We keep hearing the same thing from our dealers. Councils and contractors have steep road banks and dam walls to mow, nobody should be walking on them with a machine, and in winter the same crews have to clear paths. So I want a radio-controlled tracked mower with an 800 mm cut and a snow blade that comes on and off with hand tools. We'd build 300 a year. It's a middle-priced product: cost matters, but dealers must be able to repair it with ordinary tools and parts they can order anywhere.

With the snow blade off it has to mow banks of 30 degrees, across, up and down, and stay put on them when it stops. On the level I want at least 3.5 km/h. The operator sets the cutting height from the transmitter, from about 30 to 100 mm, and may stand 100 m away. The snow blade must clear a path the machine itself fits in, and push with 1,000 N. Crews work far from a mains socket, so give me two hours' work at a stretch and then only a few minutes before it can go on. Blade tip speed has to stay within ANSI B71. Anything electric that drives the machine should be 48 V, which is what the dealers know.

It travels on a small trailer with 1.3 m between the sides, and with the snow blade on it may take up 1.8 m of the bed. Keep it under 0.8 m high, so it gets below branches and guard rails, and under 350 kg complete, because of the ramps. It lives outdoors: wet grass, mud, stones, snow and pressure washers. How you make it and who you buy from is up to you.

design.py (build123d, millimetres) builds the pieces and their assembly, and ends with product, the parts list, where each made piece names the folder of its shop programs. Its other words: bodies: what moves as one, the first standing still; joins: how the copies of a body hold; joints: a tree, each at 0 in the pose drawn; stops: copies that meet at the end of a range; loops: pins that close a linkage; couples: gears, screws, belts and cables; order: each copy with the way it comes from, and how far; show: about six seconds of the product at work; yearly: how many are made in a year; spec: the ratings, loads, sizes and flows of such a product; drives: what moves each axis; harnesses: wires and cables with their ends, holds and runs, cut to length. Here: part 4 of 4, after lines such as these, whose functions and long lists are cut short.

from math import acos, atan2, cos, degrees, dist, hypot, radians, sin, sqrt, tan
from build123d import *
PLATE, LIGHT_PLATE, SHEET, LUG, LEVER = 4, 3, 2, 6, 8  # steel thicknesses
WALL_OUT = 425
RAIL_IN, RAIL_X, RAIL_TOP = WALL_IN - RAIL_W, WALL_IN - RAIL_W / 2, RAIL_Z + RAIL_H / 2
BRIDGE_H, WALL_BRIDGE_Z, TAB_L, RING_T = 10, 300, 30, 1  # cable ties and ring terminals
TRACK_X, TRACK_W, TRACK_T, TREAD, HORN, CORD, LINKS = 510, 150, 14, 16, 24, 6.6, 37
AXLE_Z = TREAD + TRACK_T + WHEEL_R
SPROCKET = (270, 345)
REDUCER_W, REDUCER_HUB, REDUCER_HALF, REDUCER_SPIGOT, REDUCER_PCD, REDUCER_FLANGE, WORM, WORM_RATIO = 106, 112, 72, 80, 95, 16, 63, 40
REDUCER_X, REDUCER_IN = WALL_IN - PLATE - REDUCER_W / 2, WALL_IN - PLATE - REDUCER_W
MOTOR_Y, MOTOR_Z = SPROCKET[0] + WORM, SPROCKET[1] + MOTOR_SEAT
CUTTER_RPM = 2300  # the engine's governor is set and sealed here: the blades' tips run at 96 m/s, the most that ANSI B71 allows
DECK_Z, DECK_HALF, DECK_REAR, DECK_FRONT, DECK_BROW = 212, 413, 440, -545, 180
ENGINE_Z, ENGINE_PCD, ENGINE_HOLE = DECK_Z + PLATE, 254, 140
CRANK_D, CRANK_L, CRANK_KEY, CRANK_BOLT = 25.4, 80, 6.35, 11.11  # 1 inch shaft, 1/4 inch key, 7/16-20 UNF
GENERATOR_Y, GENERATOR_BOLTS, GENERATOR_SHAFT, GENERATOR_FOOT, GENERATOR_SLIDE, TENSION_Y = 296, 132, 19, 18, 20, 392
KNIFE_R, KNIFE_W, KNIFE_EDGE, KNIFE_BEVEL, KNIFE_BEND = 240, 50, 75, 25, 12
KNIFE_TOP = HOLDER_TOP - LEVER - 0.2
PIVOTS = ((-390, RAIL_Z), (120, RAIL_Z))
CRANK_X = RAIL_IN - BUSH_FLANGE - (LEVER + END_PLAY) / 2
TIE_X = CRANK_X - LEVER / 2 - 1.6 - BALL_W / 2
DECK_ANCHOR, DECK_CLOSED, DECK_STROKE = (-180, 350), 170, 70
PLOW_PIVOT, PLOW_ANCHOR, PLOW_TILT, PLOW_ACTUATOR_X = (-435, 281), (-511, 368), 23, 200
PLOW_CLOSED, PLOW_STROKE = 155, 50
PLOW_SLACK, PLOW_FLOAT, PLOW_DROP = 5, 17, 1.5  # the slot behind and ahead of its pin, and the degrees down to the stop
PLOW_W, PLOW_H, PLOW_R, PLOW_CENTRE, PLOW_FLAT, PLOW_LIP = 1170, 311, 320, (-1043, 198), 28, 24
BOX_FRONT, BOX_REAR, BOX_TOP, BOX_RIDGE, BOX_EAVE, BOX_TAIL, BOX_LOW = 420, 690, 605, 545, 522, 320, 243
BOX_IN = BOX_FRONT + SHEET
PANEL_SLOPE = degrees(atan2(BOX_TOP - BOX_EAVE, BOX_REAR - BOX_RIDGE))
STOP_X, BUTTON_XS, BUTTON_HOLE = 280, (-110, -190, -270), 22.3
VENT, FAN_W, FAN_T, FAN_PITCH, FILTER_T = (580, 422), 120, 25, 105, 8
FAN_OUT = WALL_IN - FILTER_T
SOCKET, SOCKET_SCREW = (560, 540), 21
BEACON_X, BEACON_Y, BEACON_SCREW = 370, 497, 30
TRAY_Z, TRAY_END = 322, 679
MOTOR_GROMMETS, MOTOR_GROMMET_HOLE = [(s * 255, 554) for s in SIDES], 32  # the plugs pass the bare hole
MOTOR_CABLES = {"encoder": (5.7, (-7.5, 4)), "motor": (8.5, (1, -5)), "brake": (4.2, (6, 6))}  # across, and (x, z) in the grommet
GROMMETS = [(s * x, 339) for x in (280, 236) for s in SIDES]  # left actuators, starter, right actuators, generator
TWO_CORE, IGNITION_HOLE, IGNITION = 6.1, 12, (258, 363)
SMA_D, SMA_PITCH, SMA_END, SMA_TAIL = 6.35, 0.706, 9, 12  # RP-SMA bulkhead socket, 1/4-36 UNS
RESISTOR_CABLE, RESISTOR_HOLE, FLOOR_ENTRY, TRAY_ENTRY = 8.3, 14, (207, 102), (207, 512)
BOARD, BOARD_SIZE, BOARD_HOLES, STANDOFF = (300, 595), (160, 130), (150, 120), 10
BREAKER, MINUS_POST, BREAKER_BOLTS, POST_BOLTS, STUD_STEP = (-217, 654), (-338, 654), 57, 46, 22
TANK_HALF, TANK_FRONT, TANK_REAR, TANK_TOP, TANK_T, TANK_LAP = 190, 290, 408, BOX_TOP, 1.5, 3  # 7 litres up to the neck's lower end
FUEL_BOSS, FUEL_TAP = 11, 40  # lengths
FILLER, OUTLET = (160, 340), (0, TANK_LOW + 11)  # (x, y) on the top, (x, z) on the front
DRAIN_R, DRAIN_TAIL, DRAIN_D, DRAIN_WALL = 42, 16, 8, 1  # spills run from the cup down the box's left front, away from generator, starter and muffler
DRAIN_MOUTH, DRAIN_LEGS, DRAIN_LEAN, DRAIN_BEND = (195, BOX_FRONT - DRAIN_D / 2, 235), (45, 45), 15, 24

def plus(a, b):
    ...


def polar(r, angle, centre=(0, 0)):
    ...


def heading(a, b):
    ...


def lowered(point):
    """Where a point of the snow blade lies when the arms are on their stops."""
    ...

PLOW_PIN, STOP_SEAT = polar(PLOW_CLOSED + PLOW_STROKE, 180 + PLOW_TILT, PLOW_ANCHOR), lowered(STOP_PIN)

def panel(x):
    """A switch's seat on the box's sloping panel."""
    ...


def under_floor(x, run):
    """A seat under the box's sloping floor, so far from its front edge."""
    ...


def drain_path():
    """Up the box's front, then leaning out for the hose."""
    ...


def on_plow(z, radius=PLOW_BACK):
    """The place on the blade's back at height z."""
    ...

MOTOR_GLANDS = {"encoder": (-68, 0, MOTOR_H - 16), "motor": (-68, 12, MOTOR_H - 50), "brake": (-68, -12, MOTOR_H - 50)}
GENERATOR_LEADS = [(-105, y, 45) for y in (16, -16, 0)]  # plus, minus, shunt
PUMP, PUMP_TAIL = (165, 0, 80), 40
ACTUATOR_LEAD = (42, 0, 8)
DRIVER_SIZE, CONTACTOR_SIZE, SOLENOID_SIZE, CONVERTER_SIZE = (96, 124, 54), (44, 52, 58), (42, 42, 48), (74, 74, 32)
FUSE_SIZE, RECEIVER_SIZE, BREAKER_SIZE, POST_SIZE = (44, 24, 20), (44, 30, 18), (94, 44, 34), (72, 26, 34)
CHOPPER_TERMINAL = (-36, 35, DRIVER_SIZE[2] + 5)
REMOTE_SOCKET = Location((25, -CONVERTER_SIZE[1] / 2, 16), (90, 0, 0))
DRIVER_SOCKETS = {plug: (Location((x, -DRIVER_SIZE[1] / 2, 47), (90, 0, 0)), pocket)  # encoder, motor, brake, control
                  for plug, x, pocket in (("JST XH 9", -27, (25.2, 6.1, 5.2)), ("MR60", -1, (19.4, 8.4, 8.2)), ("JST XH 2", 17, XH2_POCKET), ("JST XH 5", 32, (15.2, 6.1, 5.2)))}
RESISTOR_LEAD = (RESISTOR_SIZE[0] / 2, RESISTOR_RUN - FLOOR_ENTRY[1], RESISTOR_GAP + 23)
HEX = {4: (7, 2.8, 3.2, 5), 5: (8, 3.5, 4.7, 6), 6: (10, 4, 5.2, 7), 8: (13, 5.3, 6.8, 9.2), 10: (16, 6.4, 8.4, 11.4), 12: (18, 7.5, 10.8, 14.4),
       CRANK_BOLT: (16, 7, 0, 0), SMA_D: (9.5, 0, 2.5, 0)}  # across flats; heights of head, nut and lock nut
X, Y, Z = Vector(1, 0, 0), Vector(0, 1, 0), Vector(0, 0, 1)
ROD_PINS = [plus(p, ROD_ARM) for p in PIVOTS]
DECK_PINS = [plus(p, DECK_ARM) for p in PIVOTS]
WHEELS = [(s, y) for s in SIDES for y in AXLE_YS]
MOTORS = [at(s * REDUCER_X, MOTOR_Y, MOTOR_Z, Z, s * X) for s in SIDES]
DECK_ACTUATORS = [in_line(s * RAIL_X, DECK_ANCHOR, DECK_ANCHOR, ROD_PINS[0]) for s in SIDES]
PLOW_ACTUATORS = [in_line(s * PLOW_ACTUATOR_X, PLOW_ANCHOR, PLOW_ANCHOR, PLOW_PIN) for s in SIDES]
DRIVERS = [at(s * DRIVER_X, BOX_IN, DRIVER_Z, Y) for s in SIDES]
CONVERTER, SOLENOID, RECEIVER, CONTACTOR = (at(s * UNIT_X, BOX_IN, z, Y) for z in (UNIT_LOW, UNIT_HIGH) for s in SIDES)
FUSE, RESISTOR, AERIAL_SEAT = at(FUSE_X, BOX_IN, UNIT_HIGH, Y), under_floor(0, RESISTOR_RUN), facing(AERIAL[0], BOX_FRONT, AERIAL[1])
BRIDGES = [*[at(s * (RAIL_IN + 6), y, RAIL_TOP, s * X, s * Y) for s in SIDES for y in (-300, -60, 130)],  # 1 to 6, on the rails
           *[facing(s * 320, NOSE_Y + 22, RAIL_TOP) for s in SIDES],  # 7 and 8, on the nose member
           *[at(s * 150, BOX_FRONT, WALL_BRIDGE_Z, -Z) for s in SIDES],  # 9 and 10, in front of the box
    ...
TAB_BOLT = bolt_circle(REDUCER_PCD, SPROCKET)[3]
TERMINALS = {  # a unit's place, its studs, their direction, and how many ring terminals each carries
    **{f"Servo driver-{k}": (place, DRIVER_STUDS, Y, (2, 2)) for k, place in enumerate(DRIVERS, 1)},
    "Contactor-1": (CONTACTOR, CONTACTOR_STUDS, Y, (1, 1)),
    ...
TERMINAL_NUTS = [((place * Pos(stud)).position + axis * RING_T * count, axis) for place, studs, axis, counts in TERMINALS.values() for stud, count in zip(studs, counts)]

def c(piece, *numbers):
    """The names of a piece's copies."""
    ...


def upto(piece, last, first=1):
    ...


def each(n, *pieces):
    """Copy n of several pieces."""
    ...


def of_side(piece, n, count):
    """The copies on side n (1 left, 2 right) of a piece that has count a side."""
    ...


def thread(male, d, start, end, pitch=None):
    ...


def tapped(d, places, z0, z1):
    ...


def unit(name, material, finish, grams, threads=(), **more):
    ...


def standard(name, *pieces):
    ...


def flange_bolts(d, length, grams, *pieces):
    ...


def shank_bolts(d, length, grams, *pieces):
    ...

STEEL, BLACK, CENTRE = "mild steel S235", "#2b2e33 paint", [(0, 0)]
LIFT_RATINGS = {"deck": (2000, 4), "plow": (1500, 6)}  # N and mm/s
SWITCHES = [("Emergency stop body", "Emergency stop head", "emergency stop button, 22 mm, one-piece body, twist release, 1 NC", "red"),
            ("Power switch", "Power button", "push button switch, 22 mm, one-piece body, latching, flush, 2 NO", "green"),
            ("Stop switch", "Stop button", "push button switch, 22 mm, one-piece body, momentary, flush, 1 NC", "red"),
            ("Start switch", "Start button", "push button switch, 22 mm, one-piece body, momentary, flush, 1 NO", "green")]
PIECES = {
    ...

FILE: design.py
    "Aerial": unit("right-angle rubber aerial 2.4 GHz, 110 mm, RP-SMA", "TPE and brass", "black plastic", 12, [thread(False, SMA_D, (0, 0, 4), (0, 0, SMA_END), SMA_PITCH)]),
    "Terminal nut": unit("insulated locking cap nut M6, brass in PA6", "PA6 and brass", "black plastic", 4, tapped(6, CENTRE, 0, 11)),
    "Axle bolt": unit("serrated locking hex flange bolt M10 x 110, class 8.8, zinc plated, DIN 6921", "steel, class 8.8", "zinc steel", 82, [thread(True, 10, (0, 0, -84), (0, 0, -110))]),
    "Blade bolt": unit("hexagon bolt M12 x 35, class 10.9, zinc flake, ISO 4017", "steel, class 10.9", "zinc steel", 45, [thread(True, 12, (0, 0, -3.5), (0, 0, -35))]),  # tightened to 110 N m
    "Blade nut": unit("all-metal flange lock nut M12, class 10, DIN 6927", "steel", "zinc steel", 23, tapped(12, CENTRE, 0, HEX[12][3])),
    "Standoff": unit("brass board standoff M3 x 10 with a 6 mm stud", "brass", "brass", 2, [thread(True, 3, (0, 0, 0), (0, 0, -6)), *tapped(3, CENTRE, STANDOFF, 3)]),
    "Centre bolt, thread lock": unit("hexagon bolt 7/16-20 UNF x 1 3/4, grade 8", "steel", "zinc steel", 45, [thread(True, CRANK_BOLT, (0, 0, -10), (0, 0, -44.5), 1.27)]),
    **{piece: unit("large washer ISO 7093 M12 x 37, zinc plated", "steel", "zinc steel", 22) for piece in ("Large washer", "Pulley washer")},
    **flange_bolts(6, 12, 6, "Hood bolt", "Bar bolt", "Tank bolt", "Tray bolt", "Guard bolt", "Resistor bolt"),
    **flange_bolts(6, 16, 7, "Cover bolt"),
    **flange_bolts(6, 20, 8, "Skirt bolt"),
    **flange_bolts(8, 16, 15, "Tab bolt"),
    **flange_bolts(8, 20, 17, "Reducer bolt"),
    "Generator bolt": unit("cup head bolt with short square neck M8 x 35, class 8.8, zinc plated, ISO 8678", "steel, class 8.8", "zinc steel", 18, [thread(True, 8, (0, 0, -13), (0, 0, -35))]),
    **flange_bolts(10, 25, 30, "Shaft bolt, thread lock", "Engine bolt, thread lock"),
    **shank_bolts(8, 45, 23, "Fork bolt"),  # a pin, as the lift and float bolts are: long enough for the eye to ride on its shank, its lock nut only drawn up to touch
    **shank_bolts(8, 50, 25, "Nose bolt", "Float bolt"),
    **shank_bolts(8, 65, 31, "Lift bolt"),
    **shank_bolts(12, 70, 78, "Pivot bolt"),
    **standard("CLINCH M6", "Clinch nut", "Hood nut", "Tank nut", "Tray nut", "Guard nut", "Resistor nut"),
    **standard("ISO7045 M4x45", "Fan bolt"),
    **standard("ISO4017 M5x10", "Unit bolt, nylon patch", "Beacon bolt, nylon patch"),
    **standard("ISO4017 M8x35", "Tension bolt, thread lock", "Rod bolt"),
    **standard("ISO4017 M10x20", "Holder bolt, thread lock"),
    **standard("ISO4017 M12x40", "Hanger bolt"),
    **standard("ISO4762 M3x6", "Board screw, nylon patch"),
    **standard("ISO7045 M4x8", "Socket screw, nylon patch"),
    **standard("ISO4762 M8x40", "Motor screw, thread lock"),
    **standard("ISO10511 M4", "Fan nut"),
    **standard("ISO7040 M6", "Skirt nut"),
    **standard("ISO7040 M8", "Nose nut", "Rod nut", "Fork nut", "Generator nut"),
    **standard("ISO7040 M12", "Pulley nut", "Pivot nut"),
    **standard("ISO4032 M8", "Motor nut"),
    **standard("ISO4032 M10", "Adjuster nut"),
    **standard("ISO4035 M8", "Jam nut"),
    **standard("ISO7089 M8", "Rod washer"),
    **standard("ISO7089 M12", "Pivot washer"),
}
PIECES["Crankshaft"]["threads"] = [thread(False, CRANK_BOLT, (0, 0, -CRANK_L), (0, 0, 40 - CRANK_L), 1.27)]
for copy, (place, studs, axis, _) in TERMINALS.items():
    if copy.endswith("-1"):
        tips = [(place.inverse() * Pos(10 * axis) * place * Pos(stud)).position for stud in studs]
        PIECES[copy[:-2]].setdefault("threads", []).extend(thread(True, 6, stud, tip) for stud, tip in zip(studs, tips))

HANDS = ((1, "left", 1), (2, "right", -1))  # copy number, name, sign of x
WALLS = {1: "Left wall-1", 2: "Right wall-1"}
FENDERS = {1: "Left fender-1", 2: "Right fender-1"}
ENGINE_PARTS = each(1, "Engine block", "Engine cowl", "Engine ring", "Engine screen", "Air filter box", "Muffler", "Fuel pump", "Starter", "Oil tube", "Dipstick", "Starter grip")
DECK_WELDED = c("Engine doubler") + upto("Deck hanger", 4) + c("Tension lug") + c("Tie bridge", 26)
ENGINE_FRAME, RIB_BRIDGES = upto("Deck stringer", 2) + upto("Deck rib", 2), c("Tie bridge", 24, 25)
DECK_BRACES = upto("Deck knee", 8) + upto("Deck rim", 2)
SEALED_ENTRIES = upto("Grommet", 3) + upto("Motor grommet", 2) + each(1, "Generator grommet", "Ignition grommet")  # slit, and put round the cables once these are laid
STUD_OWNERS = [copy for copy, (_, studs, *_) in TERMINALS.items() for _ in studs]
NUTS_OF = {copy: [f"Terminal nut-{n}" for n, owner in enumerate(STUD_OWNERS, 1) if owner == copy] for copy in TERMINALS}
MIDDLE_LINK_NUTS = [NUTS_OF["Battery-1"][1], NUTS_OF["Battery-3"][0]]

BODIES = {
    "frame": [WALLS[1]],
    "front cranks": c("Lift tube") + [copy for n in (1, 2) for copy in each(n, "Front crank", "Lift ear", "Tube plug", "Lift spacer", "Lift bolt", "Rod end ball", "Rod washer", "Rod nut")],
    "deck": each(1, "Deck shell", "Generator stator", "Tension bolt, thread lock", "V-belt", "Belt guard") + upto("Guard nut", 4) + upto("Guard bolt", 4)
    + DECK_WELDED + ENGINE_FRAME + RIB_BRIDGES + DECK_BRACES + ENGINE_PARTS + upto("Nose rib", 2) + upto("Skirt", 2) + upto("Skirt strip", 2)
    + upto("Skirt bolt", 10) + upto("Skirt nut", 10) + upto("Engine bolt, thread lock", 4) + upto("Generator bolt", 4) + upto("Generator nut", 4) + upto("Hanger bolt", 4)
    + upto("Pivot bush", 10, 7) + upto("Pivot washer", 10, 7) + upto("Pivot nut", 10, 7) + NUTS_OF["Starter-1"],
    "cutter": each(1, "Crankshaft", "Crank key", "Engine pulley", "Cutter hub", "Blade holder", "Centre bolt, thread lock") + c("End washer", 5)
    + [copy for n in (1, 2) for copy in each(n, "Holder bolt, thread lock", "Blade bush", "Blade bolt", "Blade nut")],
    "generator rotor": each(1, "Generator rotor", "Generator key", "Generator pulley", "Pulley washer", "Pulley nut"),
    "plow": each(1, "Snow blade", "Plow tube") + upto("Push arm", 2) + upto("Stop pin", 2) + upto("Plow lug", 4) + upto("Float bolt", 2) + c("Fork nut", 5, 6),
}


def hinge(name, on, moves, place, axis=X, **more):
    return {"name": name, "type": "hinge", "on": on, "moves": moves, "at": list(place), "axis": list(axis), **more}


JOINTS = [
    hinge("deck lift", "frame", "front cranks", (0, *PIVOTS[0])),
    hinge("deck hanger", "front cranks", "deck", (0, *DECK_PINS[0])),
    hinge("cutter", "deck", "cutter", (0, 0, ENGINE_Z), -Z),
    hinge("generator", "deck", "generator rotor", (0, GENERATOR_Y, DECK_Z), -Z),
    hinge("plow lift", "frame", "plow", (0, *PLOW_PIVOT)),
]
COUPLES = [{"follows": "generator", "drive": "cutter", "between": ["Generator pulley-1", "Engine pulley-1"], "belt": "V-belt-1"}]
DRIVES = [{"joint": "cutter", "by": ["Engine block-1", "Crankshaft-1"], "rated": 24, "peak": 27, "speed": 6 * CUTTER_RPM}]
LOOPS = []
PLOW_DOWN = dist(PLOW_ANCHOR, lowered(PLOW_PIN))

for n, hand, s in HANDS:
    BODIES[f"{hand} sprocket"] = each(n, "Sprocket", "Sprocket shaft", "Reducer output", "Reducer key", "Sprocket key") + c("End washer", n, n + 2) + c("Shaft bolt, thread lock", n, n + 2)
    BODIES[f"{hand} rotor"] = each(n, "Motor rotor", "Reducer worm")
    BODIES[f"{hand} rear crank"] = each(n, "Rear crank", "Rod bolt") + each(n + 2, "Rod end ball", "Rod washer", "Rod nut")
    BODIES[f"{hand} tie rod"] = c("Tie rod", n) + c("Rod end", n, n + 2) + c("Jam nut", n, n + 2)
    BODIES[f"blade {n}"] = c("Cutter blade", n)
    JOINTS += [hinge(f"{hand} track", "frame", f"{hand} sprocket", (s * REDUCER_X, *SPROCKET)),
               hinge(f"{hand} motor", "frame", f"{hand} rotor", (s * REDUCER_X, MOTOR_Y, MOTOR_Z), Z),
               hinge(f"{hand} rear crank", "frame", f"{hand} rear crank", (s * CRANK_X, *PIVOTS[1])),
               hinge(f"{hand} tie rod", "front cranks", f"{hand} tie rod", (s * TIE_X, *ROD_PINS[0])),  # both its ends are ball joints
               hinge(f"blade {n} swing", "cutter", f"blade {n}", (s * KNIFE_R, 0, KNIFE_TOP), Z, holds_by="load")]  # it flies out with the speed, and folds back at a stone
    LOOPS += [{"between": [f"{hand} tie rod", f"{hand} rear crank"], "at": [s * TIE_X, *ROD_PINS[1]], "axis": [1, 0, 0]},
              {"between": ["deck", f"{hand} rear crank"], "at": [s * CRANK_X, *DECK_PINS[1]], "axis": [1, 0, 0]}]
    COUPLES += [{"follows": f"{hand} motor", "drive": f"{hand} track", "ratio": WORM_RATIO, "between": each(n, "Reducer worm", "Reducer output"), "unit": True}]
    DRIVES += [{"joint": f"{hand} track", "by": each(n, "Motor stator", "Motor rotor"), "rated": 90, "peak": 180, "speed": 555, "brake": True}]  # the worm passes 70%; 4 km/h on the level
    for lift, moved, x, anchor, pin, closed, opened in (("deck", "front cranks", RAIL_X, DECK_ANCHOR, ROD_PINS[0], DECK_CLOSED, DECK_CLOSED + DECK_STROKE),
                                                        ("plow", "plow", PLOW_ACTUATOR_X, PLOW_ANCHOR, PLOW_PIN, PLOW_CLOSED + PLOW_SLACK, PLOW_DOWN)):
        housing, rod, drawn = f"{hand} {lift} actuator", f"{hand} {lift} rod", dist(anchor, pin)
        BODIES[housing], BODIES[rod] = c(f"{lift.title()} actuator", n), c(f"{lift.title()} actuator rod", n)
        JOINTS += [hinge(housing, "frame", housing, (s * x, *anchor)),
                   {"name": rod, "type": "slide", "on": housing, "moves": rod, "at": [s * x, *pin], "axis": [0, *polar(1, heading(anchor, pin))], "range": [round(length - drawn, 2) for length in (closed, opened)]}]
        LOOPS += [{"between": [rod, moved], "at": [s * x, *pin], "axis": [1, 0, 0]}]
        DRIVES += [{"joint": rod, "by": BODIES[housing] + BODIES[rod], "rated": LIFT_RATINGS[lift][0], "peak": LIFT_RATINGS[lift][0], "speed": LIFT_RATINGS[lift][1]}]  # left and right are wired together; limit switches end the stroke
    for k in range(4 * n - 3, 4 * n + 1):
        BODIES[f"wheel {k}"] = each(k, "Road wheel", "Circlip") + c("Bearing outer ring", k, k + 8)
        JOINTS += [hinge(f"wheel {k}", "frame", f"wheel {k}", (s * TRACK_X, WHEELS[k - 1][1], AXLE_Z))]
        COUPLES += [{"follows": f"wheel {k}", "drive": f"{hand} track", "between": [f"Road wheel-{k}", f"Sprocket-{n}"], "belt": f"Track-{n}"}]


def welds(base, *others):
    return [[other, base, "weld"] for other in others]


# Welds are MAG, laid in a jig before coating; those of the sleeves are ground flush, those of the tank run all round and are leak-tested.
# Clinch nuts are squeezed in until the sheet flows into their groove
JOINS = [
    *welds("Box front-1", "Box floor-1", "Tray-1", "Battery tunnel-1", *upto("Reducer pad", 2), *c("Tie bridge", 9, 10, 27, 29, 30), "Drain pipe-1"), *welds("Box hood-1", *c("Tie bridge", 22, 23, 28)),
    *welds("Battery tunnel-1", "Tray-1", *upto("Battery lug", 2), *upto("Tie bridge", 17, 11)),
    *welds("Tray-1", *upto("Battery stop", 2), *upto("Tie bridge", 21, 18)),
    *[[foam, base, "glue"] for base, foams in (("Battery tunnel-1", upto("Battery strip", 4)), ("Box front-1", upto("Battery pad", 2) + c("Hood seal")), ("Service cover-1", c("Cover seal"))) for foam in foams],
    *[[f"Battery pull-{n}", f"Battery-{n + 2}", "glue"] for n in (1, 2)],
    *[[ring, "Box front-1", "snap"] for ring in SEALED_ENTRIES],
    *welds("Nose member-1", *upto("Side rail", 2), *upto("Nose sleeve", 6), *c("Tie bridge", 7, 8)), *welds("Cross beam-1", *upto("Cross beam leg", 2)),
    *welds("Deck shell-1", *DECK_WELDED, *ENGINE_FRAME, *DECK_BRACES, *upto("Nose rib", 2)), *welds("Engine doubler-1", *ENGINE_FRAME), *welds("Deck rib-2", *RIB_BRIDGES),
    *welds("Lift tube-1", *upto("Front crank", 2), *upto("Lift ear", 2)), *[[plug, "Lift tube-1", "press"] for plug in upto("Tube plug", 2)],
    *welds("Snow blade-1", *upto("Push arm", 2), *upto("Plow lug", 4)), *welds("Plow tube-1", *upto("Push arm", 2), *upto("Plow lug", 4)),
    *welds("Tank body-1", "Tank top-1", "Tank back-1", *upto("Tank foot", 4)), *welds("Tank top-1", "Tank back-1", "Fuel boss-1", "Filler neck-1"),
    *[[*each(k, "Adjuster stud", "Adjuster plate"), "weld"] for k in range(1, 5)],
    *[[nut, "Box floor-1" if k < 4 else "Box hood-1", "press"] for k, nut in enumerate(upto("Clinch nut", 6))],
    *[[nut, sheet, "press"] for piece, count, sheet in (("Tank nut", 4, "Box front-1"), ("Hood nut", 2, "Box front-1"), ("Tray nut", 6, "Tray-1"), ("Guard nut", 4, "Deck shell-1"),
                                                        ("Resistor nut", 2, "Box floor-1")) for nut in upto(piece, count)],
    *[[f"Bearing outer ring-{k + 1}", f"Road wheel-{k % 8 + 1}", "press"] for k in range(16)],
]
for n, hand, s in HANDS:
    JOINS += welds(WALLS[n], *each(n, "Track beam", "Side rail", "Cross beam post", "Reducer pad", "Stop block", "Hood ledge", "Hood lug"), FENDERS[n], *of_side("Gusset", n, 3), "Box front-1", "Box floor-1", "Tray-1")
    JOINS += welds(f"Track beam-{n}", f"Beam web-{n}", *of_side("Gusset", n, 3), *of_side("Adjuster lug", n, 2)) + welds(f"Push arm-{n}", f"Stop pin-{n}")
    JOINS += welds(f"Side rail-{n}", f"Stop block-{n}", *of_side("Crush sleeve", n, 3), *of_side("Anchor lug", n, 2), *of_side("Tie bridge", n, 3)) + welds(f"Deck rib-{n}", *upto("Deck stringer", 2))
    JOINS += welds(f"Cross beam post-{n}", f"Cross beam leg-{n}") + welds(f"Plow bracket-{n}", *of_side("Bracket lug", n, 2))


def put(copies, way=None, travel=40):
    copies = [copies] if isinstance(copies, str) else copies
    return {"put": copies} if way is None else {"put": copies, "from": list(way), "travel": travel}


def lead(copies, *moves):
    """A step with several straight moves, from the place outward."""
    return {**put(copies), "path": [list(move) for move in moves]}


def group(name, *steps):
    return {"group": name, "steps": list(steps)}


def weld_side(n, s):
    out = s * X
    return group(f"side {n}", put(f"Side rail-{n}"), put(of_side("Crush sleeve", n, 3), -out), put(of_side("Anchor lug", n, 2) + of_side("Tie bridge", n, 3), Z),
                 put(WALLS[n], out), put(each(n, "Reducer pad", "Stop block", "Hood ledge", "Hood lug"), -out), put([f"Track beam-{n}", FENDERS[n]], out), put(f"Beam web-{n}", -Z, 80),
                 put(of_side("Gusset", n, 3) + of_side("Adjuster lug", n, 2), out, 140))


def in_box(copies, *moves):
    """A step into the open box, from above."""
    return lead(copies, *moves, 300 * Z)


def fit_fan(n, s):
    out = s * X
    return [in_box(f"Fan filter-{n}", -30 * out), in_box(each(n, "Fan frame", "Fan rotor"), -30 * out), put(of_side("Fan bolt", n, 4), out, 50), put(of_side("Fan nut", n, 4), -out, 15)]


def fit_electrics():
    below = RESISTOR.z_axis.direction
    return [*both(lambda n, s: [in_box(f"Battery strip-{n}", -5 * s * X, 120 * Y), in_box(f"Battery strip-{n + 2}", -5 * Z, 130 * Y), in_box(f"Battery pad-{n}", 200 * Y)]),
            in_box("Tray grommet-1"), put("Floor grommet-1", below, 10), put("Brake resistor-1", below), put(upto("Resistor bolt", 2), below),
            in_box("Aerial socket-1", 40 * Y), put("Aerial nut-1", -Y, 15),
            in_box(upto("Standoff", 6)), in_box("Control board-1"), in_box(upto("Board screw, nylon patch", 6)),
            group("starter battery", put("Starter battery-1"), put("Battery strap-1", Z, 100)), in_box("@starter battery"),
            in_box(each(1, "Main breaker", "Minus post")), in_box(upto("Tray bolt", 6)),
            in_box("Converter-1", 30 * Y, -10 * X), in_box("Starter solenoid-1", 30 * Y, 10 * X), in_box(upto("Servo driver", 2), 30 * Y), in_box(each(1, "Receiver", "Fuse holder"), 30 * Y, -10 * X),
            in_box("Contactor-1", 30 * Y, 10 * X), put(upto("Unit bolt, nylon patch", 18), -Y, 15), put("Charge socket-1", X), put(upto("Socket screw, nylon patch", 2), X)]


def build_hood():
    normal = Vector(0, *polar(1, 90 - PANEL_SLOPE))
    return group("hood", put("Box hood-1"), put(c("Tie bridge", 22, 23, 28), -Z), put(c("Clinch nut", 5, 6), -Y, 10),
                 *both(lambda n, s: [put(each(n, "Beacon base", "Beacon lens"), Z), put(of_side("Beacon bolt, nylon patch", n, 2), -Z, 15)]),
                 *[put(each(1, body, head), normal, 60) for body, head, _, _ in SWITCHES], put(upto("Switch nut", 4), -normal, 60))


def fit_running_gear(n, s):
    out, steps = s * X, []
    front, rear = ([put(f"Axle-{k}", -out, 70), put(f"Axle spacer-{k}", out), put(f"Axle yoke-{k}", Z, 100)] for k in (2 * n - 1, 2 * n))
    middle = [[put(f"Middle axle-{k}", -out, 70), put(f"Middle spacer-{k}", out)] for k in (2 * n - 1, 2 * n)]
    for k, axle in enumerate((front, *middle, rear), 4 * n - 3):
        steps += [group(f"wheel {k}", put(f"Road wheel-{k}"), *[put(each(j, "Bearing inner ring", "Bearing outer ring"), out) for j in (k, k + 8)], put(f"Circlip-{k}", out, 15), *axle),
                  put(f"@wheel {k}", -Z, 120), put(f"Axle nut-{k}", -Z, 80)]
    for k, way in ((2 * n - 1, Y), (2 * n, -Y)):
        steps += [group(f"adjuster {k}", put(f"Adjuster plate-{k}"), put(f"Adjuster stud-{k}", way), put(f"Adjuster nut-{k}", way, 90)),
                  put(f"@adjuster {k}", -way, 80), put(f"Adjuster nut-{k + 4}", way, 70)]
    return steps + [
        put(of_side("Axle bolt", n, 4), out, 120),
        group(f"drive {n}", put(each(n, "Reducer case", "Reducer output", "Reducer worm")), put(each(n, "Motor stator", "Motor brake", "Motor rotor"), Z, 200),
              *[put(nut, way * out) for nut, way in zip(of_side("Motor nut", n, 4), (1, -1, -1, 1))], put(of_side("Motor screw, thread lock", n, 4), Z, 220)),
        put(f"@drive {n}", -out, 120), put(of_side("Reducer bolt", n, 4), out), put(f"Tie tab-{n}", -out), put(f"Tab bolt-{n}", -out),
        group(f"shaft {n}", put(f"Sprocket shaft-{n}"), put(each(n, "Reducer key", "Sprocket key"), Z, 15)), put(f"@shaft {n}", out, 260),
        put(f"End washer-{n + 2}", -out), put(f"Shaft bolt, thread lock-{n + 2}", -out),
        put(f"Sprocket-{n}", out, 90), put(f"End washer-{n}", out), put(f"Shaft bolt, thread lock-{n}", out)]


def build_deck():
    steps = [put("Deck shell-1"), put(upto("Guard nut", 4), Z, 10), put(DECK_WELDED, Z), put(upto("Deck stringer", 2), Z), put(upto("Deck rib", 2) + upto("Nose rib", 2), Z),
             put(RIB_BRIDGES, Z), put(DECK_BRACES, -Z, 120)]
    for n, way in ((1, -Y), (2, Y)):
        steps += [put(f"Skirt-{n}", way), put(f"Skirt strip-{n}", way), put(of_side("Skirt bolt", n, 5), way), put(of_side("Skirt nut", n, 5), -way, 20)]
    return group("deck", *steps,
                 put(ENGINE_PARTS + c("Crankshaft"), Z, 120), put(upto("Engine bolt, thread lock", 4), -Z),
                 put(each(1, "Generator stator", "Generator rotor"), Z, 80), put(upto("Generator bolt", 4), -Z), put(upto("Generator nut", 4), Z, 130), put("Tension bolt, thread lock-1", Y),
                 put(each(1, "Crank key", "Generator key"), X, 15), put(each(1, "Engine pulley", "Generator pulley"), -Z, 100), put("Pulley washer-1", -Z), put("Pulley nut-1", -Z),
                 {"put": ["V-belt-1"], "in_place": "wound"},  # it is endless, and goes over the pulleys with the generator slid forward
                 put("Belt guard-1", -Z, 90), put(upto("Guard bolt", 4), -Z),
                 group("cutter", put("Blade holder-1"), put("Cutter hub-1", Z), put(upto("Holder bolt, thread lock", 2), -Z), put(upto("Cutter blade", 2), -Z),
                       put(upto("Blade bush", 2), -Z), put(upto("Blade bolt", 2), -Z), put(upto("Blade nut", 2), Z)),
                 put("@cutter", -Z, 100), put("End washer-5", -Z), put("Centre bolt, thread lock-1", -Z, 60))


def link_deck(n, s):
    out = s * X
    return [put(c("Large washer", n, n + 2), out, 10), put(c("Pivot bolt", n, n + 2), out, 75), put(c("Pivot washer", n, n + 2), -out, 25), put(c("Pivot nut", n, n + 2), -out, 25),
            group(f"tie rod {n}", put(f"Tie rod-{n}"), put(f"Jam nut-{n}", -Y), put(f"Jam nut-{n + 2}", Y),
                  put(each(n, "Rod end", "Rod end ball"), -Y), put(each(n + 2, "Rod end", "Rod end ball"), Y)),
            put(each(n, "Deck actuator", "Deck actuator rod"), Vector(0, *polar(1, 75)), 100), lead(f"Lift spacer-{n}", 200 * Z), put(each(n, "Fork bolt", "Lift bolt"), out, 70), put(f"Fork nut-{n}", -out, 25),
            put(c("Rod washer", n, n + 2), -out, 30), put(f"@tie rod {n}", -out, 35), put(each(n, "Rod bolt", "Rod nut"), -out), lead(f"Rod nut-{n + 2}", 18 * out, -40 * Y, 200 * Z)]


def fit_bracket(n, s):
    return [group(f"bracket {n}", put(f"Plow bracket-{n}"), put(of_side("Bracket lug", n, 2), -Y), put(each(n, "Plow actuator", "Plow actuator rod"), -Y),
                  put(f"Fork bolt-{n + 2}", s * X, 50), put(f"Fork nut-{n + 2}", -s * X, 25)),
            put(f"@bracket {n}", -Y), put(of_side("Nose bolt", n, 2), -Y, 50), lead(of_side("Nose nut", n, 2), 50 * Y, 200 * Z)]


def fit_plow(n, s):
    out = s * X
    return [put(f"Large washer-{n + 4}", out, 10), put(f"Pivot bolt-{n + 4}", out, 75), *[lead(f"Pivot {part}-{n + 4}", -60 * out, 30 * Y, 200 * Z) for part in ("washer", "nut")],
            put(f"Float bolt-{n}", out, 55), put(f"Fork nut-{n + 4}", -out, 25)]


def tighten_terminals():
    """All dead studs come first, then the batteries; the middle link closes the 48 V string last."""
    def tighten(nut):
        seat, axis = TERMINAL_NUTS[int(nut.split("-")[1]) - 1]
        if seat.Y < BOX_IN:
            return lead(nut, (-260 - seat.X) * X, 400 * Z)
        return in_box(nut) if axis == Z else in_box(nut, max(15, 505 - seat.Y) * Y, (-20 if seat.X > 0 else 20) * X)

    return [tighten(nut) for nut in sorted(upto("Terminal nut", len(STUD_OWNERS)), key=lambda nut: nut in MIDDLE_LINK_NUTS)]


def both(steps_of):
    return [step for n, _, s in HANDS for step in steps_of(n, s)]


ORDER = [
    put("Box front-1"), put(upto("Tank nut", 4) + upto("Hood nut", 2) + c("Tie bridge", 29, 30), Y, 20),
    group("tray", put("Tray-1"), put(upto("Tray nut", 6), -Z, 10), put(c("Battery tunnel") + upto("Battery stop", 2), Z), put(upto("Battery lug", 2) + upto("Tie bridge", 21, 11), Z, 120)), put("@tray", -Z, 250),
    group("floor", put("Box floor-1"), put(upto("Clinch nut", 4), -Y, 10), put(upto("Resistor nut", 2), -RESISTOR.z_axis.direction, 10)), put("@floor", Y, 280),
    *both(lambda n, s: [weld_side(n, s), put(f"@side {n}", s * X)]),
    put(each(1, "Nose member", "Drain pipe") + c("Tie bridge", 9, 10, 27), -Y), put(upto("Nose sleeve", 6), -Y), put(c("Tie bridge", 7, 8), Z),
    group("cross beam", put("Cross beam-1"), put(upto("Cross beam leg", 2), -Z), put(upto("Cross beam post", 2), -Z)), put("@cross beam", Z, 200),
    *both(fit_fan),
    *fit_electrics(),
    *both(fit_running_gear),
    group("tank", put("Tank body-1"), put("Tank top-1", Z, 200), put("Tank back-1", Y), put("Filler neck-1", Z), put("Fuel boss-1", -Y), *both(lambda n, s: [put(c("Tank foot", n, n + 2), s * X)]),
          put(each(1, "Fuel tap", "Fuel tap lever"), -Y, 80)),
    lead("@tank", -5 * Y, 300 * Z), put(upto("Tank bolt", 4), -Y, 25), put("Fuel cap-1", Z),

    group("lift shaft", put("Lift tube-1"), *both(lambda n, s: [put(f"Front crank-{n}", s * X, 60), put(f"Lift ear-{n}", s * X), put(f"Tube plug-{n}", s * X)]),
          *both(lambda n, s: [put(f"Pivot bush-{n}", s * X, 15), put(f"Pivot bush-{n + 6}", -s * X, 15)])),
    *[group(f"rear crank {n}", put(f"Rear crank-{n}"), put(f"Pivot bush-{n + 2}", s * X), put(f"Pivot bush-{n + 8}", -s * X, 15)) for n, _, s in HANDS],
    build_deck(),
    group("hung deck", put("@deck"),
          *both(lambda n, s: [put(f"@rear crank {n}", s * X), put(f"Hanger bolt-{n + 2}", -s * X, 50), put(f"Pivot washer-{n + 8}", s * X), put(f"Pivot nut-{n + 8}", s * X)])),
    put("@hung deck", -Z, 450), put("@lift shaft", Z, 250),
    *both(lambda n, s: [lead(f"Pivot washer-{n + 6}", -300 * Y), lead(f"Pivot nut-{n + 6}", -300 * Y), lead(f"Hanger bolt-{n}", -50 * s * X, 300 * Z)]),
    *both(link_deck),
    lead("Tow eye-1", 50 * Y, 200 * Z), put(c("Nose bolt", 5, 6), -Y, 50), lead(c("Nose nut", 5, 6), 50 * Y, 200 * Z),
    {"put": upto("Track", 2), "in_place": "wound"},  # they are endless, and are levered on with the end wheels slid in
    group("plow", put("Snow blade-1"), put("Plow tube-1", Y), put(upto("Push arm", 2), Y), put(upto("Plow lug", 4), Y),
          *both(lambda n, s: [put(f"Stop pin-{n}", s * X), put(f"Pivot bush-{n + 4}", -s * X, 15)])),
    *both(fit_bracket), put("@plow", -Y, 200), *both(fit_plow),
    *[lead(f"Battery-{k}", 2 * Y, 60 * Z, 300 * Y) for k in (1, 2)],
    *both(lambda n, s: [group(f"upper block {n}", put(f"Battery-{n + 2}"), put(f"Battery pull-{n}", Z)), put(f"@upper block {n}", Y, 300)]),
    put("Battery bar-1", Y, 120), put(upto("Bar bolt", 2), Y, 20),
    *[put(ring, -Y, 10) for ring in SEALED_ENTRIES],
    *tighten_terminals(),
    build_hood(), put("Hood seal-1", Z), put("@hood", Z, 120), put(upto("Hood bolt", 2), -Y, 20), lead("Aerial-1", -8 * Y, 150 * Z),
    group("cover", put("Service cover-1"), put("Cover seal-1", -Y)), put("@cover", Y), put(upto("Cover bolt", 8), Y),
]


# ---- Wiring
# 48 V: each wire on the main breaker's bus has a pole of its own. The generator (56 V, 71 A) comes in by 80 A, the four blocks in series by 63 A, and 50 A
#   lead through the contactor to the two servo drivers (21 A each, twice that for seconds), all in 16 mm2; 16 A lead in 6 mm2 to the converter and the charging socket.
#   The generator's regulator reads the shunt in the minus post, and holds the blocks' charging current to 6 A.
#   Downhill at full speed both motors feed the bus, 600 W on 30 degrees and 930 W on 45. From 58 V the left driver's chopper leads up to 1000 W (17.6 A) into the brake resistor.
# 12 V, 15 A: the converter and, through a 20 A fuse, the starter battery feed the control board (J1); the battery feeds the starter through its solenoid.
#   The power switch's second pole closes the converter's remote contact (J4, J11): on, it wakes the board and fills even a flat starter battery; off, it draws under 0.1 mA.
# 5 V, 0.5 A: the board's regulator feeds its controller and the receiver (J5).
# Each track motor, its encoder with the Hall sensors, and its brake (0.4 A): its servo driver, by three cables. Pulse, direction, enable and alarm of the drivers: J6.
# Deck and plow actuators, 3 A each, one pair at a time behind a 10 A fuse: reversing relays, J2 left and J3 right. Ignition earth: J9. Contactor and solenoid coils: J7.
# Fans: J11. The hood unplugs at J4 (switches) and J8 (beacons). The emergency stop drops the contactor and every relay: the brakes close, and the engine stops.
# Without its snow blade the machine would tip back on 39 degrees. The board's pitch sensor slows it from 15 degrees nose up, to 1 km/h at 30, and there stops the climb.
# Nose down it slows it from 15 degrees too, to half speed at 30, which halves what the motors feed back.


def harness(name, ends, holds, runs, wires=(), cables=(), after="Bar bolt-2"):
    def listed(via):
        return [list(step) if isinstance(step, tuple) else step for step in via]

    return {"name": name, "after": after, "ends": ends, "holds": holds, "wires": list(wires), "cables": list(cables),
            "runs": [{**run, "via": listed(run["via"])} if isinstance(run, dict) else listed(run) for run in runs]}


def covered(cover, *via):
    return {"via": via, "cover": cover}


def end(copy, by, place, out, **more):
    return {"on": copy, "by": by, "at": list(place), "out": list(Vector(out).normalized()), **more}


def ring(copy, k, out, second=False):
    """A ring terminal on a unit's stud k, or a second one on top of the first. A battery's go on when all other studs are capped."""
    place, studs, axis, _ = TERMINALS[copy]
    late = {"after": NUTS_OF["Battery-4" if NUTS_OF[copy][k] in MIDDLE_LINK_NUTS else "Starter-1"][-1]} if "battery" in copy.lower() else {}
    return end(copy, "ring M6", (place * Pos(studs[k])).position + axis * RING_T * second, out, row=list(axis), **late)


def header(reference):
    return {"board": "Control board-1", "ref": reference}


def tie(n, d, beside=False):
    """A bundle of diameter d, tied on top of bridge n or beside it."""
    place = BRIDGES[n - 1] * (Pos(0, d / 2 + 1.5, (PLATE + d) / 2) if beside else Pos(0, BRIDGE_H + d / 2, 0))
    return {"tie": f"Tie bridge-{n}", "at": list(place.position), "along": list(place.x_axis.direction)}


def sealed(copy, place):
    """Where a grommet in the box's front closes round a cable."""
    return {"by": copy, "at": [place[0], BOX_FRONT + 1.5, place[1]], "along": list(Y), "after": copy}


def breakout(place, along):
    return {"at": list(place), "along": list(along)}


def jumper(name, net, size, amps, start, finish, *via):
    return harness(name, {"a": start, "b": finish}, {}, [["a", *via, "b"]], [[net, "a.1", "b.1", size, amps]])


def pair(name, nets, size, amps, ends, holds, runs):
    """A red wire from a to c and a black one from b to d."""
    return harness(name, dict(zip("abcd", ends)), holds, runs, [[nets[0], "a.1", "c.1", f"{size} red", amps], [nets[1], "b.1", "d.1", f"{size} black", amps]])


def hose(name, start, finish, *via):
    return harness(name, {"a": start, "b": finish}, {}, [["a", *via, "b"]], cables=[{"kind": "black NBR fuel hose", "d": 12, "from": "a", "to": "b"}])


def two_core(start, finish, nets, pin, amps):
    return {"kind": "2x1 cable", "d": TWO_CORE, "from": start, "to": finish, "cores": [[net, str(k + 1), str(pin + k), ("brown", "blue")[k], amps] for k, net in enumerate(nets)]}


def actuator_harnesses(n, hand, s):
    """The snow blade's actuator parts from the frame's harness at a plug on the rail."""
    name, lead_name, plow_nets = f"{hand.title()} actuators", f"{hand.title()} plow lead", ("PLOW_A", "PLOW_B")
    deck, plow = (end(f"{lift} actuator-{n}", "lead", (place * Pos(ACTUATOR_LEAD)).position, -place.z_axis.direction)
                  for lift, place in (("Deck", DECK_ACTUATORS[n - 1]), ("Plow", PLOW_ACTUATORS[n - 1])))
    socket, plug = ({"by": "Superseal 2", "at": [s * RAIL_X, -365, RAIL_TOP + 8], "out": [0, way, 0], "row": list(X), "mates": f"{other}.plug", "fitted_in_place": True}
                    for way, other in ((1, lead_name), (-1, name)))
    holds = {"front": tie(3 * n - 2, TWO_CORE, True), "middle": tie(3 * n - 1, 13, True), "rear": tie(3 * n, 13, True), "box": tie(16 + 2 * n, 13),
             "tab": {"tie": f"Tie tab-{n}", "at": [s * (REDUCER_IN - LIGHT_PLATE - 6), TAB_BOLT[0], TAB_BOLT[1] - TAB_L + 4], "along": list(Y)}}
    runs = [["plug", 47, "front", 246, (s * RAIL_X, DECK_ANCHOR[0], 320), "middle"], ["deck", 160, "middle"], ["box", 78, "board"],
            covered("braid", "middle", 193, "rear", 258, (s * 398, 165, 324), (s * 345, 184, 318), (s * 298, 225, 295), "tab")]
    if s > 0:
        runs += [covered("braid", "tab", 175, (280, 405, 338), "box")]
    else:
        holds |= {"right": tie(10, 13), "centre": tie(27, 13), "left": tie(9, 13)}
        runs += [covered("braid", "tab", 225, (-255, 395, 295), "right", 153, "centre", 153, "left", 180, (200, 375, 312), (236, 395, 338), "box")]
    return [harness(name, {"board": header(f"J{n + 1}"), "deck": deck, "plug": socket}, holds, runs,
                    cables=[two_core("plug", "board", plow_nets, 1, 3), two_core("deck", "board", ("DECK_A", "DECK_B"), 3, 3)]),
            harness(lead_name, {"plow": plow, "plug": plug}, {"nose": tie(6 + n, TWO_CORE)}, [["plow", 190, (s * 235, -490, 390), "nose", 155, (s * 395, -450, 323), "plug"]],
                    cables=[two_core("plow", "plug", plow_nets, 1, 3)])]


def driver_plug(n, plug):
    return end(f"Servo driver-{n}", plug, (DRIVERS[n - 1] * DRIVER_SOCKETS[plug][0]).position, Z, row=list(X))


def motor_harnesses(n, hand, s):
    encoder = [(net, colour, 0.1) for net, colour in (("5V", "red"), ("0V", "black"), ("A+", "green"), ("A-", "yellow"), ("B+", "white"), ("B-", "brown"), ("HU", "grey"), ("HV", "pink"), ("HW", "blue"))]
    phases = [(net, colour, 21) for net, colour in (("U", "brown"), ("V", "black"), ("W", "grey"))]
    brake = [("BRAKE+", "brown", 0.4), ("BRAKE-", "blue", 0.4)]
    return [harness(f"{hand.title()} {name}", {"motor": end(f"Motor stator-{n}", "lead", (MOTORS[n - 1] * Pos(MOTOR_GLANDS[name])).position, -s * X), "driver": driver_plug(n, plug)},
                    {"wall": sealed(f"Motor grommet-{n}", plus(MOTOR_GROMMETS[n - 1], MOTOR_CABLES[name][1]))}, [["motor", outside[n - 1], "wall", inside[n - 1], "driver"]],
                    cables=[{"kind": kind, "d": MOTOR_CABLES[name][0], "from": "motor", "to": "driver",
                             "cores": [[f"M{n}_{net}", str(k), str(k), colour, amps] for k, (net, colour, amps) in enumerate(cores, 1)]}])
            for name, plug, kind, cores, outside, inside in (("encoder", "JST XH 9", "9x0.14 screened cable", encoder, (140, 145), (87, 95)),
                                                             ("motor", "MR60", "3x2.5 silicone cable", phases, (115, 135), (70, 74)),
                                                             ("brake", "JST XH 2", "2x0.25 cable", brake, (130, 110), (90, 90)))]


REMOTE = (("REMOTE_A", "violet"), ("REMOTE_B", "grey"))


def hood_harness():
    normal = panel(0).z_axis.direction
    ends = {reference: header(reference) for reference in ("J4", "J8")}
    ends |= {name: end(f"{body}-1", "ferrule", (panel(x) * Pos(0, 0, -48)).position, -normal, row=list(panel(x).y_axis.direction), pitch=4.5)
             for name, x, (body, *_) in zip(("emergency", "power", "stop", "start"), (STOP_X, *BUTTON_XS), SWITCHES)}
    wires = [[net, f"J4.{k + 1}", f"{switch}.{k % 2 + 1}", f"AWG22 {colour}", amps] for k, (net, switch, colour, amps) in enumerate((
        ("AUX12", "power", "red", 2), ("SW12", "power", "orange", 2), ("SW12", "emergency", "orange", 0.7), ("SAFE12", "emergency", "yellow", 0.7),
        ("STOP", "stop", "white", 0.01), ("GND", "stop", "black", 0.01), ("START", "start", "green", 0.01), ("GND", "start", "black", 0.01)))]
    wires += [[net, f"J4.{k + 9}", f"power.{k + 3}", f"AWG22 {colour}", 0.01] for k, (net, colour) in enumerate(REMOTE)]
    for n, hand, s in HANDS:
        ends[f"beacon{n}"] = end(f"Beacon base-{n}", "spade 2.8", (s * BEACON_X, BEACON_Y, BOX_TOP - 6), -Z, row=list(Y), pitch=7)
        wires += [["SW12", f"J8.{2 * n - 1}", f"beacon{n}.1", "AWG22 orange", 0.25], ["GND", f"J8.{2 * n}", f"beacon{n}.2", "AWG22 black", 0.25]]
    holds = {"root": breakout((295, 645, 410), Z), "left": tie(22, 7), "middle": tie(28, 6), "right": tie(23, 5)}
    runs = [["J4", 75, "root"], ["J8", 75, "root"], covered("spiral", "root", 295, (320, 590, 480), (305, 525, 570), "left", 244, "middle", 244, "right"),
            ["left", 150, "emergency"], ["left", 170, "beacon1"], ["middle", 185, "power"], ["right", 155, "stop"], ["right", 140, "start"], ["right", 155, "beacon2"]]
    return harness("Hood", ends, holds, runs, wires, after="@hood")


def control_harness():
    ends = {reference: header(reference) for reference in ("J5", "J6", "J7", "J11")}
    ends |= {"receiver": end("Receiver-1", "JST XH 3", (RECEIVER * Pos(0, 0, RECEIVER_SIZE[2])).position, Y, row=list(X)),
             "contactor": end("Contactor-1", "lead", (CONTACTOR * Pos(CONTACTOR_SIZE[0] / 2, -18, 45)).position, X),
             "converter": end("Converter-1", "JST XH 2", (CONVERTER * REMOTE_SOCKET).position, Z, row=list(X)),
             "solenoid": end("Starter solenoid-1", "lead", (SOLENOID * Pos(10, -SOLENOID_SIZE[1] / 2, 35)).position, Z)}
    wires = [[net, f"J5.{k}", f"receiver.{k}", f"AWG24 {colour}", 0.1] for k, (net, colour) in enumerate((("+5V", "red"), ("GND", "black"), ("PPM", "white")), 1)]
    wires += [[net, f"J7.{k + 1}", f"{coil}.{k % 2 + 1}", f"AWG16 {colour}", amps] for k, (net, coil, colour, amps) in enumerate((
        ("SAFE12", "contactor", "yellow", 0.25), ("COIL7", "contactor", "blue", 0.25), ("CRANK", "solenoid", "brown", 3), ("GND", "solenoid", "black", 3)))]
    wires += [[net, f"J11.{k + 5}", f"converter.{k + 1}", f"AWG22 {colour}", 0.01] for k, (net, colour) in enumerate(REMOTE)]
    for n, hand, s in HANDS:
        ends |= {f"driver{n}": driver_plug(n, "JST XH 5"), f"fan{n}": end(f"Fan frame-{n}", "lead", (s * (FAN_OUT - FAN_T / 2), VENT[0] - 50, VENT[1] + FAN_W / 2), Z)}
        signals = ((f"{hand.upper()}_PULSE", "white"), (f"{hand.upper()}_DIR", "green"), ("ENABLE", "yellow"), ("ALARM", "violet"), ("GND", "black"))
        wires += [[net, f"J6.{5 * n - 5 + k}", f"driver{n}.{k}", f"AWG24 {colour}", 0.01] for k, (net, colour) in enumerate(signals, 1)]
        wires += [["SW12", f"J11.{2 * n - 1}", f"fan{n}.1", "AWG22 orange", 0.3], ["GND", f"J11.{2 * n}", f"fan{n}.2", "AWG22 black", 0.3]]
    holds = {"root": breakout((235, 600, 395), (-0.6, -0.6, 0.5)), "side": tie(17, 11), "left": tie(15, 9), "right": tie(16, 9), "front1": tie(29, 6.5), "front2": tie(30, 8)}
    runs = [["J5", 115, "root"], ["J6", 65, "root"], ["J7", 48, "root"], ["J11", 85, "root"],
            covered("spiral", "root", 72, "side", 110, (188, 560, 488), "left", 284, "right", 290, (-270, 535, 490), (-323, 465, 468), "front2"),
            covered("spiral", "side", 245, (235, 550, 485), (320, 465, 470), "front1"), ["front1", 75, "receiver"], ["front2", 80, "contactor"], ["front2", 100, "solenoid"],
            ["front1", 60, "driver1"], ["front2", 130, "driver2"], ["front1", 160, "fan1"], ["front2", 175, "fan2"], ["front1", 110, "converter"]]
    return harness("Control", ends, holds, runs, wires)


def generator_harness():
    plus_lead, minus_lead, shunt_lead = (end("Generator stator-1", "lead", (x, GENERATOR_Y + y, DECK_Z + z), -X) for x, y, z in GENERATOR_LEADS)
    shunt = end("Minus post-1", "screw", (MINUS_POST[0] + 11, MINUS_POST[1] - POST_SIZE[1] / 2, TRAY_Z + 14), -Y, row=list(X), pitch=6)
    return harness("Generator", {"a": plus_lead, "b": minus_lead, "c": ring("Main breaker-1", 0, -Y), "d": ring("Minus post-1", 2, -Y), "regulator": shunt_lead, "shunt": shunt},
                   {"deck": tie(26, 15.5), "wall": sealed("Generator grommet-1", GROMMETS[3]), "box": tie(21, 15.5), "fork": breakout((-206, 570, 350), Y)},
                   [["a", 92, "deck"], ["b", 92, "deck"], ["regulator", 90, "deck"], ["deck", 325, (-262, 270, 275), (-236, 370, 338), "wall", 31, "box", 130, "fork"],
                    ["fork", 93, "c"], ["fork", 145, (-265, 612, 350), "d"], ["fork", 155, (-265, 612, 335), "shunt"]],
                   [["GEN", "a.1", "c.1", f"{MAIN} red", 71], ["0V", "b.1", "d.1", f"{MAIN} black", 71]],
                   [{"kind": "2x0.25 cable", "d": 4.2, "from": "regulator", "to": "shunt", "cores": [["SHUNT+", "1", "1", "brown", 0.01], ["SHUNT-", "2", "2", "blue", 0.01]]}])


def resistor_harness():
    ends = {"resistor": end("Brake resistor-1", "lead", (RESISTOR * Pos(RESISTOR_LEAD)).position, X),
            "driver": end("Servo driver-1", "ferrule", (DRIVERS[0] * Pos(CHOPPER_TERMINAL)).position, -Z, row=list(X), pitch=7.6)}
    holds = {"floor": {"by": "Floor grommet-1", **breakout((under_floor(*FLOOR_ENTRY) * Pos(0, 0, -1.5)).position, RESISTOR.z_axis.direction)},
             "tray": {"by": "Tray grommet-1", **breakout((*TRAY_ENTRY, TRAY_Z - 2), Z)}}
    return harness("Brake resistor", ends, holds, [["resistor", 62, "floor", 48, "tray", 88, "driver"]],
                   cables=[{"kind": "2x2.5 silicone cable", "d": RESISTOR_CABLE, "from": "resistor", "to": "driver", "cores": [["DUMP+", "1", "1", "brown", 17.6], ["DUMP-", "2", "2", "blue", 17.6]]}])


MAIN, HEAVY, MEDIUM, LIGHT = "16 mm2 silicone", "10 mm2 silicone", "6 mm2 silicone", "2.5 mm2 silicone"
OVER_TUNNEL = covered("spiral", "right", 284, "left")  # the wrap keeps the silicone off the edges of the battery tunnel's window

HARNESSES = [
    *[cable for hand in HANDS for cable in actuator_harnesses(*hand) + motor_harnesses(*hand)],
    harness("Ignition", {"engine": end("Engine block-1", "lead", (175, 30, ENGINE_Z + 128), Y), "board": header("J9")}, {"deck": tie(24, TWO_CORE), "wall": sealed("Ignition grommet-1", IGNITION)},
            [["engine", 190, "deck", 405, (240, 290, 400), "wall", 135, "board"]], cables=[two_core("engine", "board", ("KILL", "GND"), 1, 1)]),
    hose("Tank hose", end("Fuel tap-1", "fitting", (OUTLET[0], TANK_FRONT - FUEL_BOSS - FUEL_TAP, OUTLET[1]), -Y),
         end("Fuel pump-1", "fitting", (PUMP[0], PUMP[1] + PUMP_TAIL, ENGINE_Z + PUMP[2]), Y), 408, (70, 175, 400), (185, 165, 350)),
    hose("Carburettor hose", end("Fuel pump-1", "fitting", (PUMP[0], PUMP[1] - PUMP_TAIL, ENGINE_Z + PUMP[2]), -Y), end("Engine block-1", "fitting", (PUMP[0], -166, ENGINE_Z + PUMP[2]), Y), 128),
    hose("Drain hose", end("Filler neck-1", "fitting", (FILLER[0] + DRAIN_R, FILLER[1], TANK_TOP - DRAIN_TAIL), -Z),
         end("Drain pipe-1", "fitting", Vector(DRAIN_MOUTH) + drain_path() @ 1, drain_path() % 1), 273),
    generator_harness(),
    resistor_harness(),
    pair("Starter", ("STARTER", "GND"), HEAVY, 40, (ring("Starter-1", 0, Y), ring("Starter-1", 1, Y), ring("Starter solenoid-1", 0, -Z), ring("Starter battery-1", 1, -Y)), {"deck": tie(25, 13), "box": tie(19, 13)},
         [["a", 180, "deck"], ["b", 160, "deck"], ["deck", 405, (-245, 290, 235), (-275, 370, 295), "box"], ["box", 175, (-330, 500, 345), "c"], ["box", 150, (-262, 500, 380), "d"]]),
    jumper("Lower link", "B36", f"{MAIN} red", 50, ring("Battery-2", 1, Z), ring("Battery-1", 0, Z), 80),
    jumper("Middle link", "B24", f"{MAIN} red", 50, ring("Battery-1", 1, Z - X), ring("Battery-3", 0, -Z - X), 97),
    jumper("Upper link", "B12", f"{MAIN} red", 50, ring("Battery-3", 1, -Z), ring("Battery-4", 0, -Z), 80),
    jumper("Battery plus", "B48", f"{MAIN} red", 50, ring("Battery-2", 0, X), ring("Main breaker-1", 3, X), 115),
    jumper("Battery minus", "B0", f"{MAIN} black", 50, ring("Battery-4", 1, -X), ring("Minus post-1", 0, -Y), 265, (-330, 612, 435)),
    jumper("Contactor feed", "MAIN", f"{MAIN} red", 50, ring("Main breaker-1", 1, -Y), ring("Contactor-1", 0, -Z), 325, (-235, 618, 420), (-290, 570, 470), (-365, 510, 485)),
    jumper("Driver plus", "+48V", f"{MAIN} red", 50, ring("Contactor-1", 1, X - Z), ring("Servo driver-2", 0, Z - X), 120),
    jumper("Driver minus", "0V", f"{MAIN} black", 50, ring("Minus post-1", 1, -Y), ring("Servo driver-2", 1, X), 290, (-335, 600, 420), (-290, 560, 450), (-210, 505, 440)),
    pair("Driver link", ("+48V", "0V"), MAIN, 26, (ring("Servo driver-2", 0, Z + X / 2, True), ring("Servo driver-2", 1, Z, True), ring("Servo driver-1", 0, Z), ring("Servo driver-1", 1, Z - X / 2)), {"right": tie(12, 13), "left": tie(11, 13)},
         [["a", 165, "right"], ["b", 130, "right"], OVER_TUNNEL, ["left", 130, "c"], ["left", 165, "d"]]),
    harness("Auxiliary feed", {"a": ring("Main breaker-1", 2, -Y), "b": ring("Converter-1", 1, -Z)}, {"right": tie(14, 5.5, True), "left": tie(13, 5.5, True)},
            [["a", 245, (-212, 618, 420), (-205, 560, 475), "right"], OVER_TUNNEL, ["left", 315, (250, 515, 420), (325, 485, 372), "b"]], [["AUX48", "a.1", "b.1", f"{MEDIUM} red", 10]]),
    jumper("Converter minus", "0V", f"{MEDIUM} black", 10, ring("Servo driver-1", 1, -Z, True), ring("Converter-1", 0, -Z), 98),
    harness("Charging", {"socket": end("Charge socket-1", "screw", (WALL_OUT - 24, *SOCKET), -X, row=list(Y), pitch=12), "plus": ring("Converter-1", 1, Z, True), "minus": ring("Converter-1", 0, Z, True)},
            {"fork": breakout((352, 535, 520), (-0.7, -0.6, -0.4))}, [["socket", 61, "fork"], ["fork", 130, "plus"], ["fork", 125, "minus"]],
            [["AUX48", "socket.1", "plus.1", f"{MEDIUM} red", 10], ["0V", "socket.2", "minus.1", f"{MEDIUM} black", 10]]),
    harness("Board supply", {"board": header("J1"), "plus": ring("Converter-1", 2, -Z), "minus": ring("Converter-1", 3, -Z)}, {"fork": breakout((378, 472, 365), (-0.3, 0.4, -0.85))},
            [["plus", 48, "fork"], ["minus", 52, "fork"], ["fork", 68, "board"]], [["VIN", "plus.1", "board.1", f"{LIGHT} red", 9], ["GND", "minus.1", "board.2", f"{LIGHT} black", 9]]),
    jumper("Solenoid feed", "BAT12", f"{HEAVY} red", 40, ring("Starter battery-1", 0, X - Y), ring("Starter solenoid-1", 1, X), 94),
    jumper("Fuse feed", "BAT12", f"{MEDIUM} red", 15, ring("Starter solenoid-1", 1, Z, True), ring("Fuse holder-1", 0, -X), 285, (-335, 505, 475), (-230, 500, 535)),
    pair("Twelve volt", ("VIN", "GND"), LIGHT, 15, (ring("Fuse holder-1", 1, X), ring("Starter battery-1", 1, X, True), ring("Converter-1", 2, Z, True), ring("Converter-1", 3, Z, True)), {"right": tie(14, 4), "left": tie(13, 8)},
         [covered("spiral", "a", 275, "left"), ["b", 140, (-200, 535, 475), "right"], OVER_TUNNEL, ["left", 295, (330, 495, 490), "c"], ["left", 315, (340, 500, 495), "d"]]),
    control_harness(),
    hood_harness(),
    harness("Aerial", {"receiver": end("Receiver-1", "U.FL", (RECEIVER * Pos(-16, -8, RECEIVER_SIZE[2])).position, Y, exit=list(-X)),
                       "socket": end("Aerial socket-1", "lead", (AERIAL_SEAT * Pos(0, 0, -SMA_TAIL)).position, Y)},
            {}, [["receiver", 70, "socket"]], cables=[{"kind": "coax", "d": 1.8, "from": "receiver", "to": "socket"}]),
]
product = {
    "name": "Radio-controlled tracked mower with snow blade",
    "yearly": 300,
    "pieces": PIECES,
    "bodies": BODIES,
    "joins": JOINS,
    "joints": JOINTS,
    "loops": LOOPS,
    "stops": [{"joint": f"{hand} plow rod", "at": round(PLOW_DOWN - dist(PLOW_ANCHOR, PLOW_PIN), 2), "between": [f"Stop pin-{n}", WALLS[n]]} for n, hand, _ in HANDS],
    "couples": COUPLES,
    "drives": DRIVES,
    "harnesses": HARNESSES,
    "order": ORDER,
    "show": [{"move": {"left plow rod": -42}, "seconds": 1},
             {"move": {"left deck rod": -55, "cutter": 360}, "seconds": 1},
             {"move": {"left track": 360, "right track": 360, "cutter": 1800}, "seconds": 2, "steady": True},
             {"move": {"left track": 540, "right track": 180, "left deck rod": 0, "cutter": 2160}, "seconds": 1},
             {"move": {"left track": 720, "right track": 360, "left plow rod": 0}, "seconds": 1}],
    "spec": {"grams": 295000,
             "size": [1170, None, None], "volts": 48, "use": "vehicle, outdoor", "rpm": CUTTER_RPM,
             "loads": [{"on": "Snow blade-1", "newtons": 1000, "way": [0, 1, 0], "at": [0, *on_plow(120, PLOW_R)]}]},
}
